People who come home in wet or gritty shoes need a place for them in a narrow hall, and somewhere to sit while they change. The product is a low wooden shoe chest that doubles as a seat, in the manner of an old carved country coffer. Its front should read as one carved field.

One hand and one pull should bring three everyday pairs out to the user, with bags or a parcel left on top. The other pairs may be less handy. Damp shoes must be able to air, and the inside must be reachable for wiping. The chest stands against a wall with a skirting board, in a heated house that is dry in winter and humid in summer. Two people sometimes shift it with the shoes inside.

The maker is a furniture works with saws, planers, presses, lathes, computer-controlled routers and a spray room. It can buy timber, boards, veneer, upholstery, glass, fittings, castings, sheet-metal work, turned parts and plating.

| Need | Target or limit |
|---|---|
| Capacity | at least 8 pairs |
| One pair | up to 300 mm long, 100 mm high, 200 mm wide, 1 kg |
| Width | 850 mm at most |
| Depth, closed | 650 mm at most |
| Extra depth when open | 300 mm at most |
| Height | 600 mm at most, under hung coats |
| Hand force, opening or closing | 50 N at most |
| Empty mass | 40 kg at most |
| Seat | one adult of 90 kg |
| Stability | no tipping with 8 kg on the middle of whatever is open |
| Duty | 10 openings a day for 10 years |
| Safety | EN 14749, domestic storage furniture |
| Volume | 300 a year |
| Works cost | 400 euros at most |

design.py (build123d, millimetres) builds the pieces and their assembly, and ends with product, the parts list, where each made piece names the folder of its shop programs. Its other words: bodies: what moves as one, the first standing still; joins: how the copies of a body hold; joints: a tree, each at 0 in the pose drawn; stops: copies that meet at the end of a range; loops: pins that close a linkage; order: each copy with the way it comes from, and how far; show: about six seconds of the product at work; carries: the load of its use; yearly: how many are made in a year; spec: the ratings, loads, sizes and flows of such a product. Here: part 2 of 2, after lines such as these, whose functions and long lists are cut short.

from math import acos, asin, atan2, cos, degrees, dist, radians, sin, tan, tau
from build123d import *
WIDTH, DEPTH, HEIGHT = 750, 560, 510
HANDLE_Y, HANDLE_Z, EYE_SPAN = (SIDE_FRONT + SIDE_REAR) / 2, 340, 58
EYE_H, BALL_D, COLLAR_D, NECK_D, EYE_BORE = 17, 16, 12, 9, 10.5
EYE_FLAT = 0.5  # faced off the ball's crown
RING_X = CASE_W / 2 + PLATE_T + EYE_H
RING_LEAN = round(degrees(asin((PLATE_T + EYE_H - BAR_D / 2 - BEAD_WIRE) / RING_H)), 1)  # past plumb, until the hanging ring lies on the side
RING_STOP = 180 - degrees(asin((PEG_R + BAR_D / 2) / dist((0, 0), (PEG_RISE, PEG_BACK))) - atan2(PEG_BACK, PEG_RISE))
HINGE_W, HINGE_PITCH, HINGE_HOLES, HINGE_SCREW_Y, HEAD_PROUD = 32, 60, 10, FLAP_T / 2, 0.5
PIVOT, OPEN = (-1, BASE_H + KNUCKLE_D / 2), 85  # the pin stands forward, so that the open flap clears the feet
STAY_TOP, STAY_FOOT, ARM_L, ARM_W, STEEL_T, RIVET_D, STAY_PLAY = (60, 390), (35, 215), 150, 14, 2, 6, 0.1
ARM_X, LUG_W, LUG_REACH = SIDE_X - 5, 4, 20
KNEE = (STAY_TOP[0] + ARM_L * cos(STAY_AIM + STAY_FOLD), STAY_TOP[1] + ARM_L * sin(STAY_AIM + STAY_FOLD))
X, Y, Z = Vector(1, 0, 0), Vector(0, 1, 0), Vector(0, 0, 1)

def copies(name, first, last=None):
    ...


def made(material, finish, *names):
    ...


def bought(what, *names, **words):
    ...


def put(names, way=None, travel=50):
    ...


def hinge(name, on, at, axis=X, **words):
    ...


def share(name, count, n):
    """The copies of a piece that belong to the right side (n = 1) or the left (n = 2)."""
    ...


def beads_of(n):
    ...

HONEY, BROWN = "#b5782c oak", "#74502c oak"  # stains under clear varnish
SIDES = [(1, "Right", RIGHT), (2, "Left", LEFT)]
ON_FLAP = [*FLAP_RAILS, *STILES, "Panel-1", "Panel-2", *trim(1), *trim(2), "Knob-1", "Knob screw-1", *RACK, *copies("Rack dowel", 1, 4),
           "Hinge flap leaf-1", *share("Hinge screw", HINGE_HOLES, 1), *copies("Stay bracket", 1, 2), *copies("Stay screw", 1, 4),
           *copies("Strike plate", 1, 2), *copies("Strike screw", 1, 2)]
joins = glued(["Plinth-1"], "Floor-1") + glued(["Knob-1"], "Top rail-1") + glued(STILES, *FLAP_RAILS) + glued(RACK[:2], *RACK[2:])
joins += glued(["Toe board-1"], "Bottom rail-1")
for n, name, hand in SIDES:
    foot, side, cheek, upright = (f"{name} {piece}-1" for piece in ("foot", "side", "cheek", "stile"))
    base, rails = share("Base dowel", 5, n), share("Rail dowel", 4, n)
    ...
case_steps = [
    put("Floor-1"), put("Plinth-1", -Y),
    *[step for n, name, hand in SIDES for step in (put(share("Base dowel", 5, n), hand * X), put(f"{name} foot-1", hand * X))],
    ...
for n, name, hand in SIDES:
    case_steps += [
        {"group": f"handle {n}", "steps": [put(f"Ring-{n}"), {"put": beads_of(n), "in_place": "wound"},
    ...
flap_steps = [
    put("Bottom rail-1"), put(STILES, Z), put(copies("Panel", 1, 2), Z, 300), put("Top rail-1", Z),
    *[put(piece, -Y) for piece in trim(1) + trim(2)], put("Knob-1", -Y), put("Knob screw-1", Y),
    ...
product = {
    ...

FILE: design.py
    "pieces": {
        **made("oak", HONEY, "Top", "Right foot", "Left foot", "Plinth", "Rear post", "Front cross rail", "Rear cross rail", "Top rail",
               "Bottom rail", "Middle stile", "Right stile", "Left stile", "Upright moulding", "Level moulding", "Slanted moulding",
               "Corner triangle"),
        **made("oak", BROWN, "Knob", "Stop peg"),
        **made("plywood", HONEY, "Right side", "Left side", "Panel", "Floor", "Shelf", "Back"),
        **made("plywood", "oak", "Right cheek", "Left cheek", "Toe board", "Divider"),
        **made("mild steel S235", "blackened steel", "Backplate", "Eye", "Ring", "Bead"),
        **bought("continuous hinge 32 x 1 x 600", "Hinge case leaf", "Hinge flap leaf", material="steel", finish="blackened steel"),
        **bought("soft-down folding stay 300 with brake", "Stay plate", "Right stay arm", "Left stay arm", "Stay link", "Stay bracket",
                 material="steel", finish="zinc steel"),
        **bought("magnetic catch, 10 N across a gap of 1.5", "Magnetic catch", material="ABS", finish="brown plastic", grams=12),
        **bought("strike plate for magnetic catch", "Strike plate", material="steel", finish="zinc steel"),
        **bought("eye plate 44 x 16 for wall strap", "Tie eye", material="steel", finish="blackened steel"),
        **bought("self-adhesive rubber buffer 10 x 2", "Buffer", material="rubber", finish="brown rubber"),
        **bought("beech dowel 8 x 35", "Base dowel", "Side dowel", material="beech", finish="beech"),
        **bought("beech dowel 6 x 30", "Rail dowel", "Shelf dowel", "Post dowel", "Rack dowel", material="beech", finish="beech"),
        **bought("WOOD 4x40", "Top screw", "Knob screw"),
        **bought("WOOD 3x16", "Back screw", "Hinge screw"),
        **bought("WOOD 3.5x16", "Stay screw", "Strike screw", "Tie screw"),
        **bought("TAPPING 3.5x16", "Catch screw"),
        **bought("ISO7045 M5x30", "Eye screw"),
        **bought("large washer 5.3 x 15 x 1", "Washer", material="steel", finish="zinc steel"),
        **bought("DIN137 M5", "Wave washer")},
    "bodies": {
        "case": [],
        "flap": ON_FLAP,
        **{f"arm {n}": [f"{name} stay arm-1"] for n, name, hand in SIDES},
        **{f"link {n}": [f"Stay link-{n}"] for n in (1, 2)},
        **{f"ring {n}": [f"Ring-{n}", *beads_of(n)] for n in (1, 2)}},
    "joins": joins,
    "joints": [
        # The stays brake the flap on its way down; raised, it tips shut over the last 16 degrees onto the buffers, and the magnets take it
        hinge("flap", "case", (0, *PIVOT), range=[0, OPEN], holds_by="hand"),
        *[hinge(f"arm {n}", "case", (hand * ARM_X, *STAY_TOP)) for n, name, hand in SIDES],
        *[hinge(f"link {n}", f"arm {n}", (hand * ARM_X, *KNEE)) for n, name, hand in SIDES],
        *[hinge(f"ring {n}", "case", (hand * RING_X, HANDLE_Y, HANDLE_Z), -hand * Y, range=[-RING_LEAN, RING_STOP], slack=True)
          for n, name, hand in SIDES]],
    "loops": [{"between": [f"link {n}", "flap"], "at": [hand * ARM_X, *STAY_FOOT], "axis": [1, 0, 0]} for n, name, hand in SIDES],
    "stops": [*[{"joint": "flap", "at": 0, "between": ["Top rail-1", f"Buffer-{n}"]} for n in (1, 2)],
              *[{"joint": "flap", "at": OPEN, "between": [f"Stay link-{n}", f"{name} stay arm-1"]} for n, name, hand in SIDES],
              *[{"joint": f"ring {n}", "at": RING_STOP, "between": [f"Ring-{n}", peg]} for n in (1, 2) for peg in share("Stop peg", 2, n)]],
    "order": [
        *case_steps, {"group": "flap", "steps": flap_steps}, put("@flap", -Y, 400),
        put(share("Hinge screw", HINGE_HOLES, 2), Z),  # these and the stays' screws with the flap held open
        put(copies("Stay screw", 5, 6), -X), put(copies("Stay screw", 7, 8), X), put("Back-1", Y), put(copies("Back screw", 1, 8), Y)],
    "show": [{"move": {"flap": OPEN}, "seconds": 2}, {"move": {"ring 1": 150, "ring 2": 150}, "seconds": 1},
             {"move": {"ring 1": 0, "ring 2": 0}, "seconds": 1}, {"move": {"flap": 0}, "seconds": 2}],
    # The rack's figure is its strength, for someone who leans on it: its three pairs of shoes weigh 30 N
    "carries": [{"on": ["Top-1"], "newtons": 1000}, {"on": ["Toe board-1", "Divider-1"], "newtons": 200},
                {"on": ["Shelf-1"], "newtons": 100}],
    "spec": {"size": [2 * (RING_X + BALL_D / 2 - EYE_FLAT), DEPTH, HEIGHT], "grams": 32000,
             "loads": [{"joint": "flap", "newtons": 100}, {"on": "Knob-1", "newtons": 100, "way": [0, -1, 0]},
                       *[{"on": f"Ring-{n}", "newtons": 250, "way": [0, 0, 1]} for n in (1, 2)]]},
}
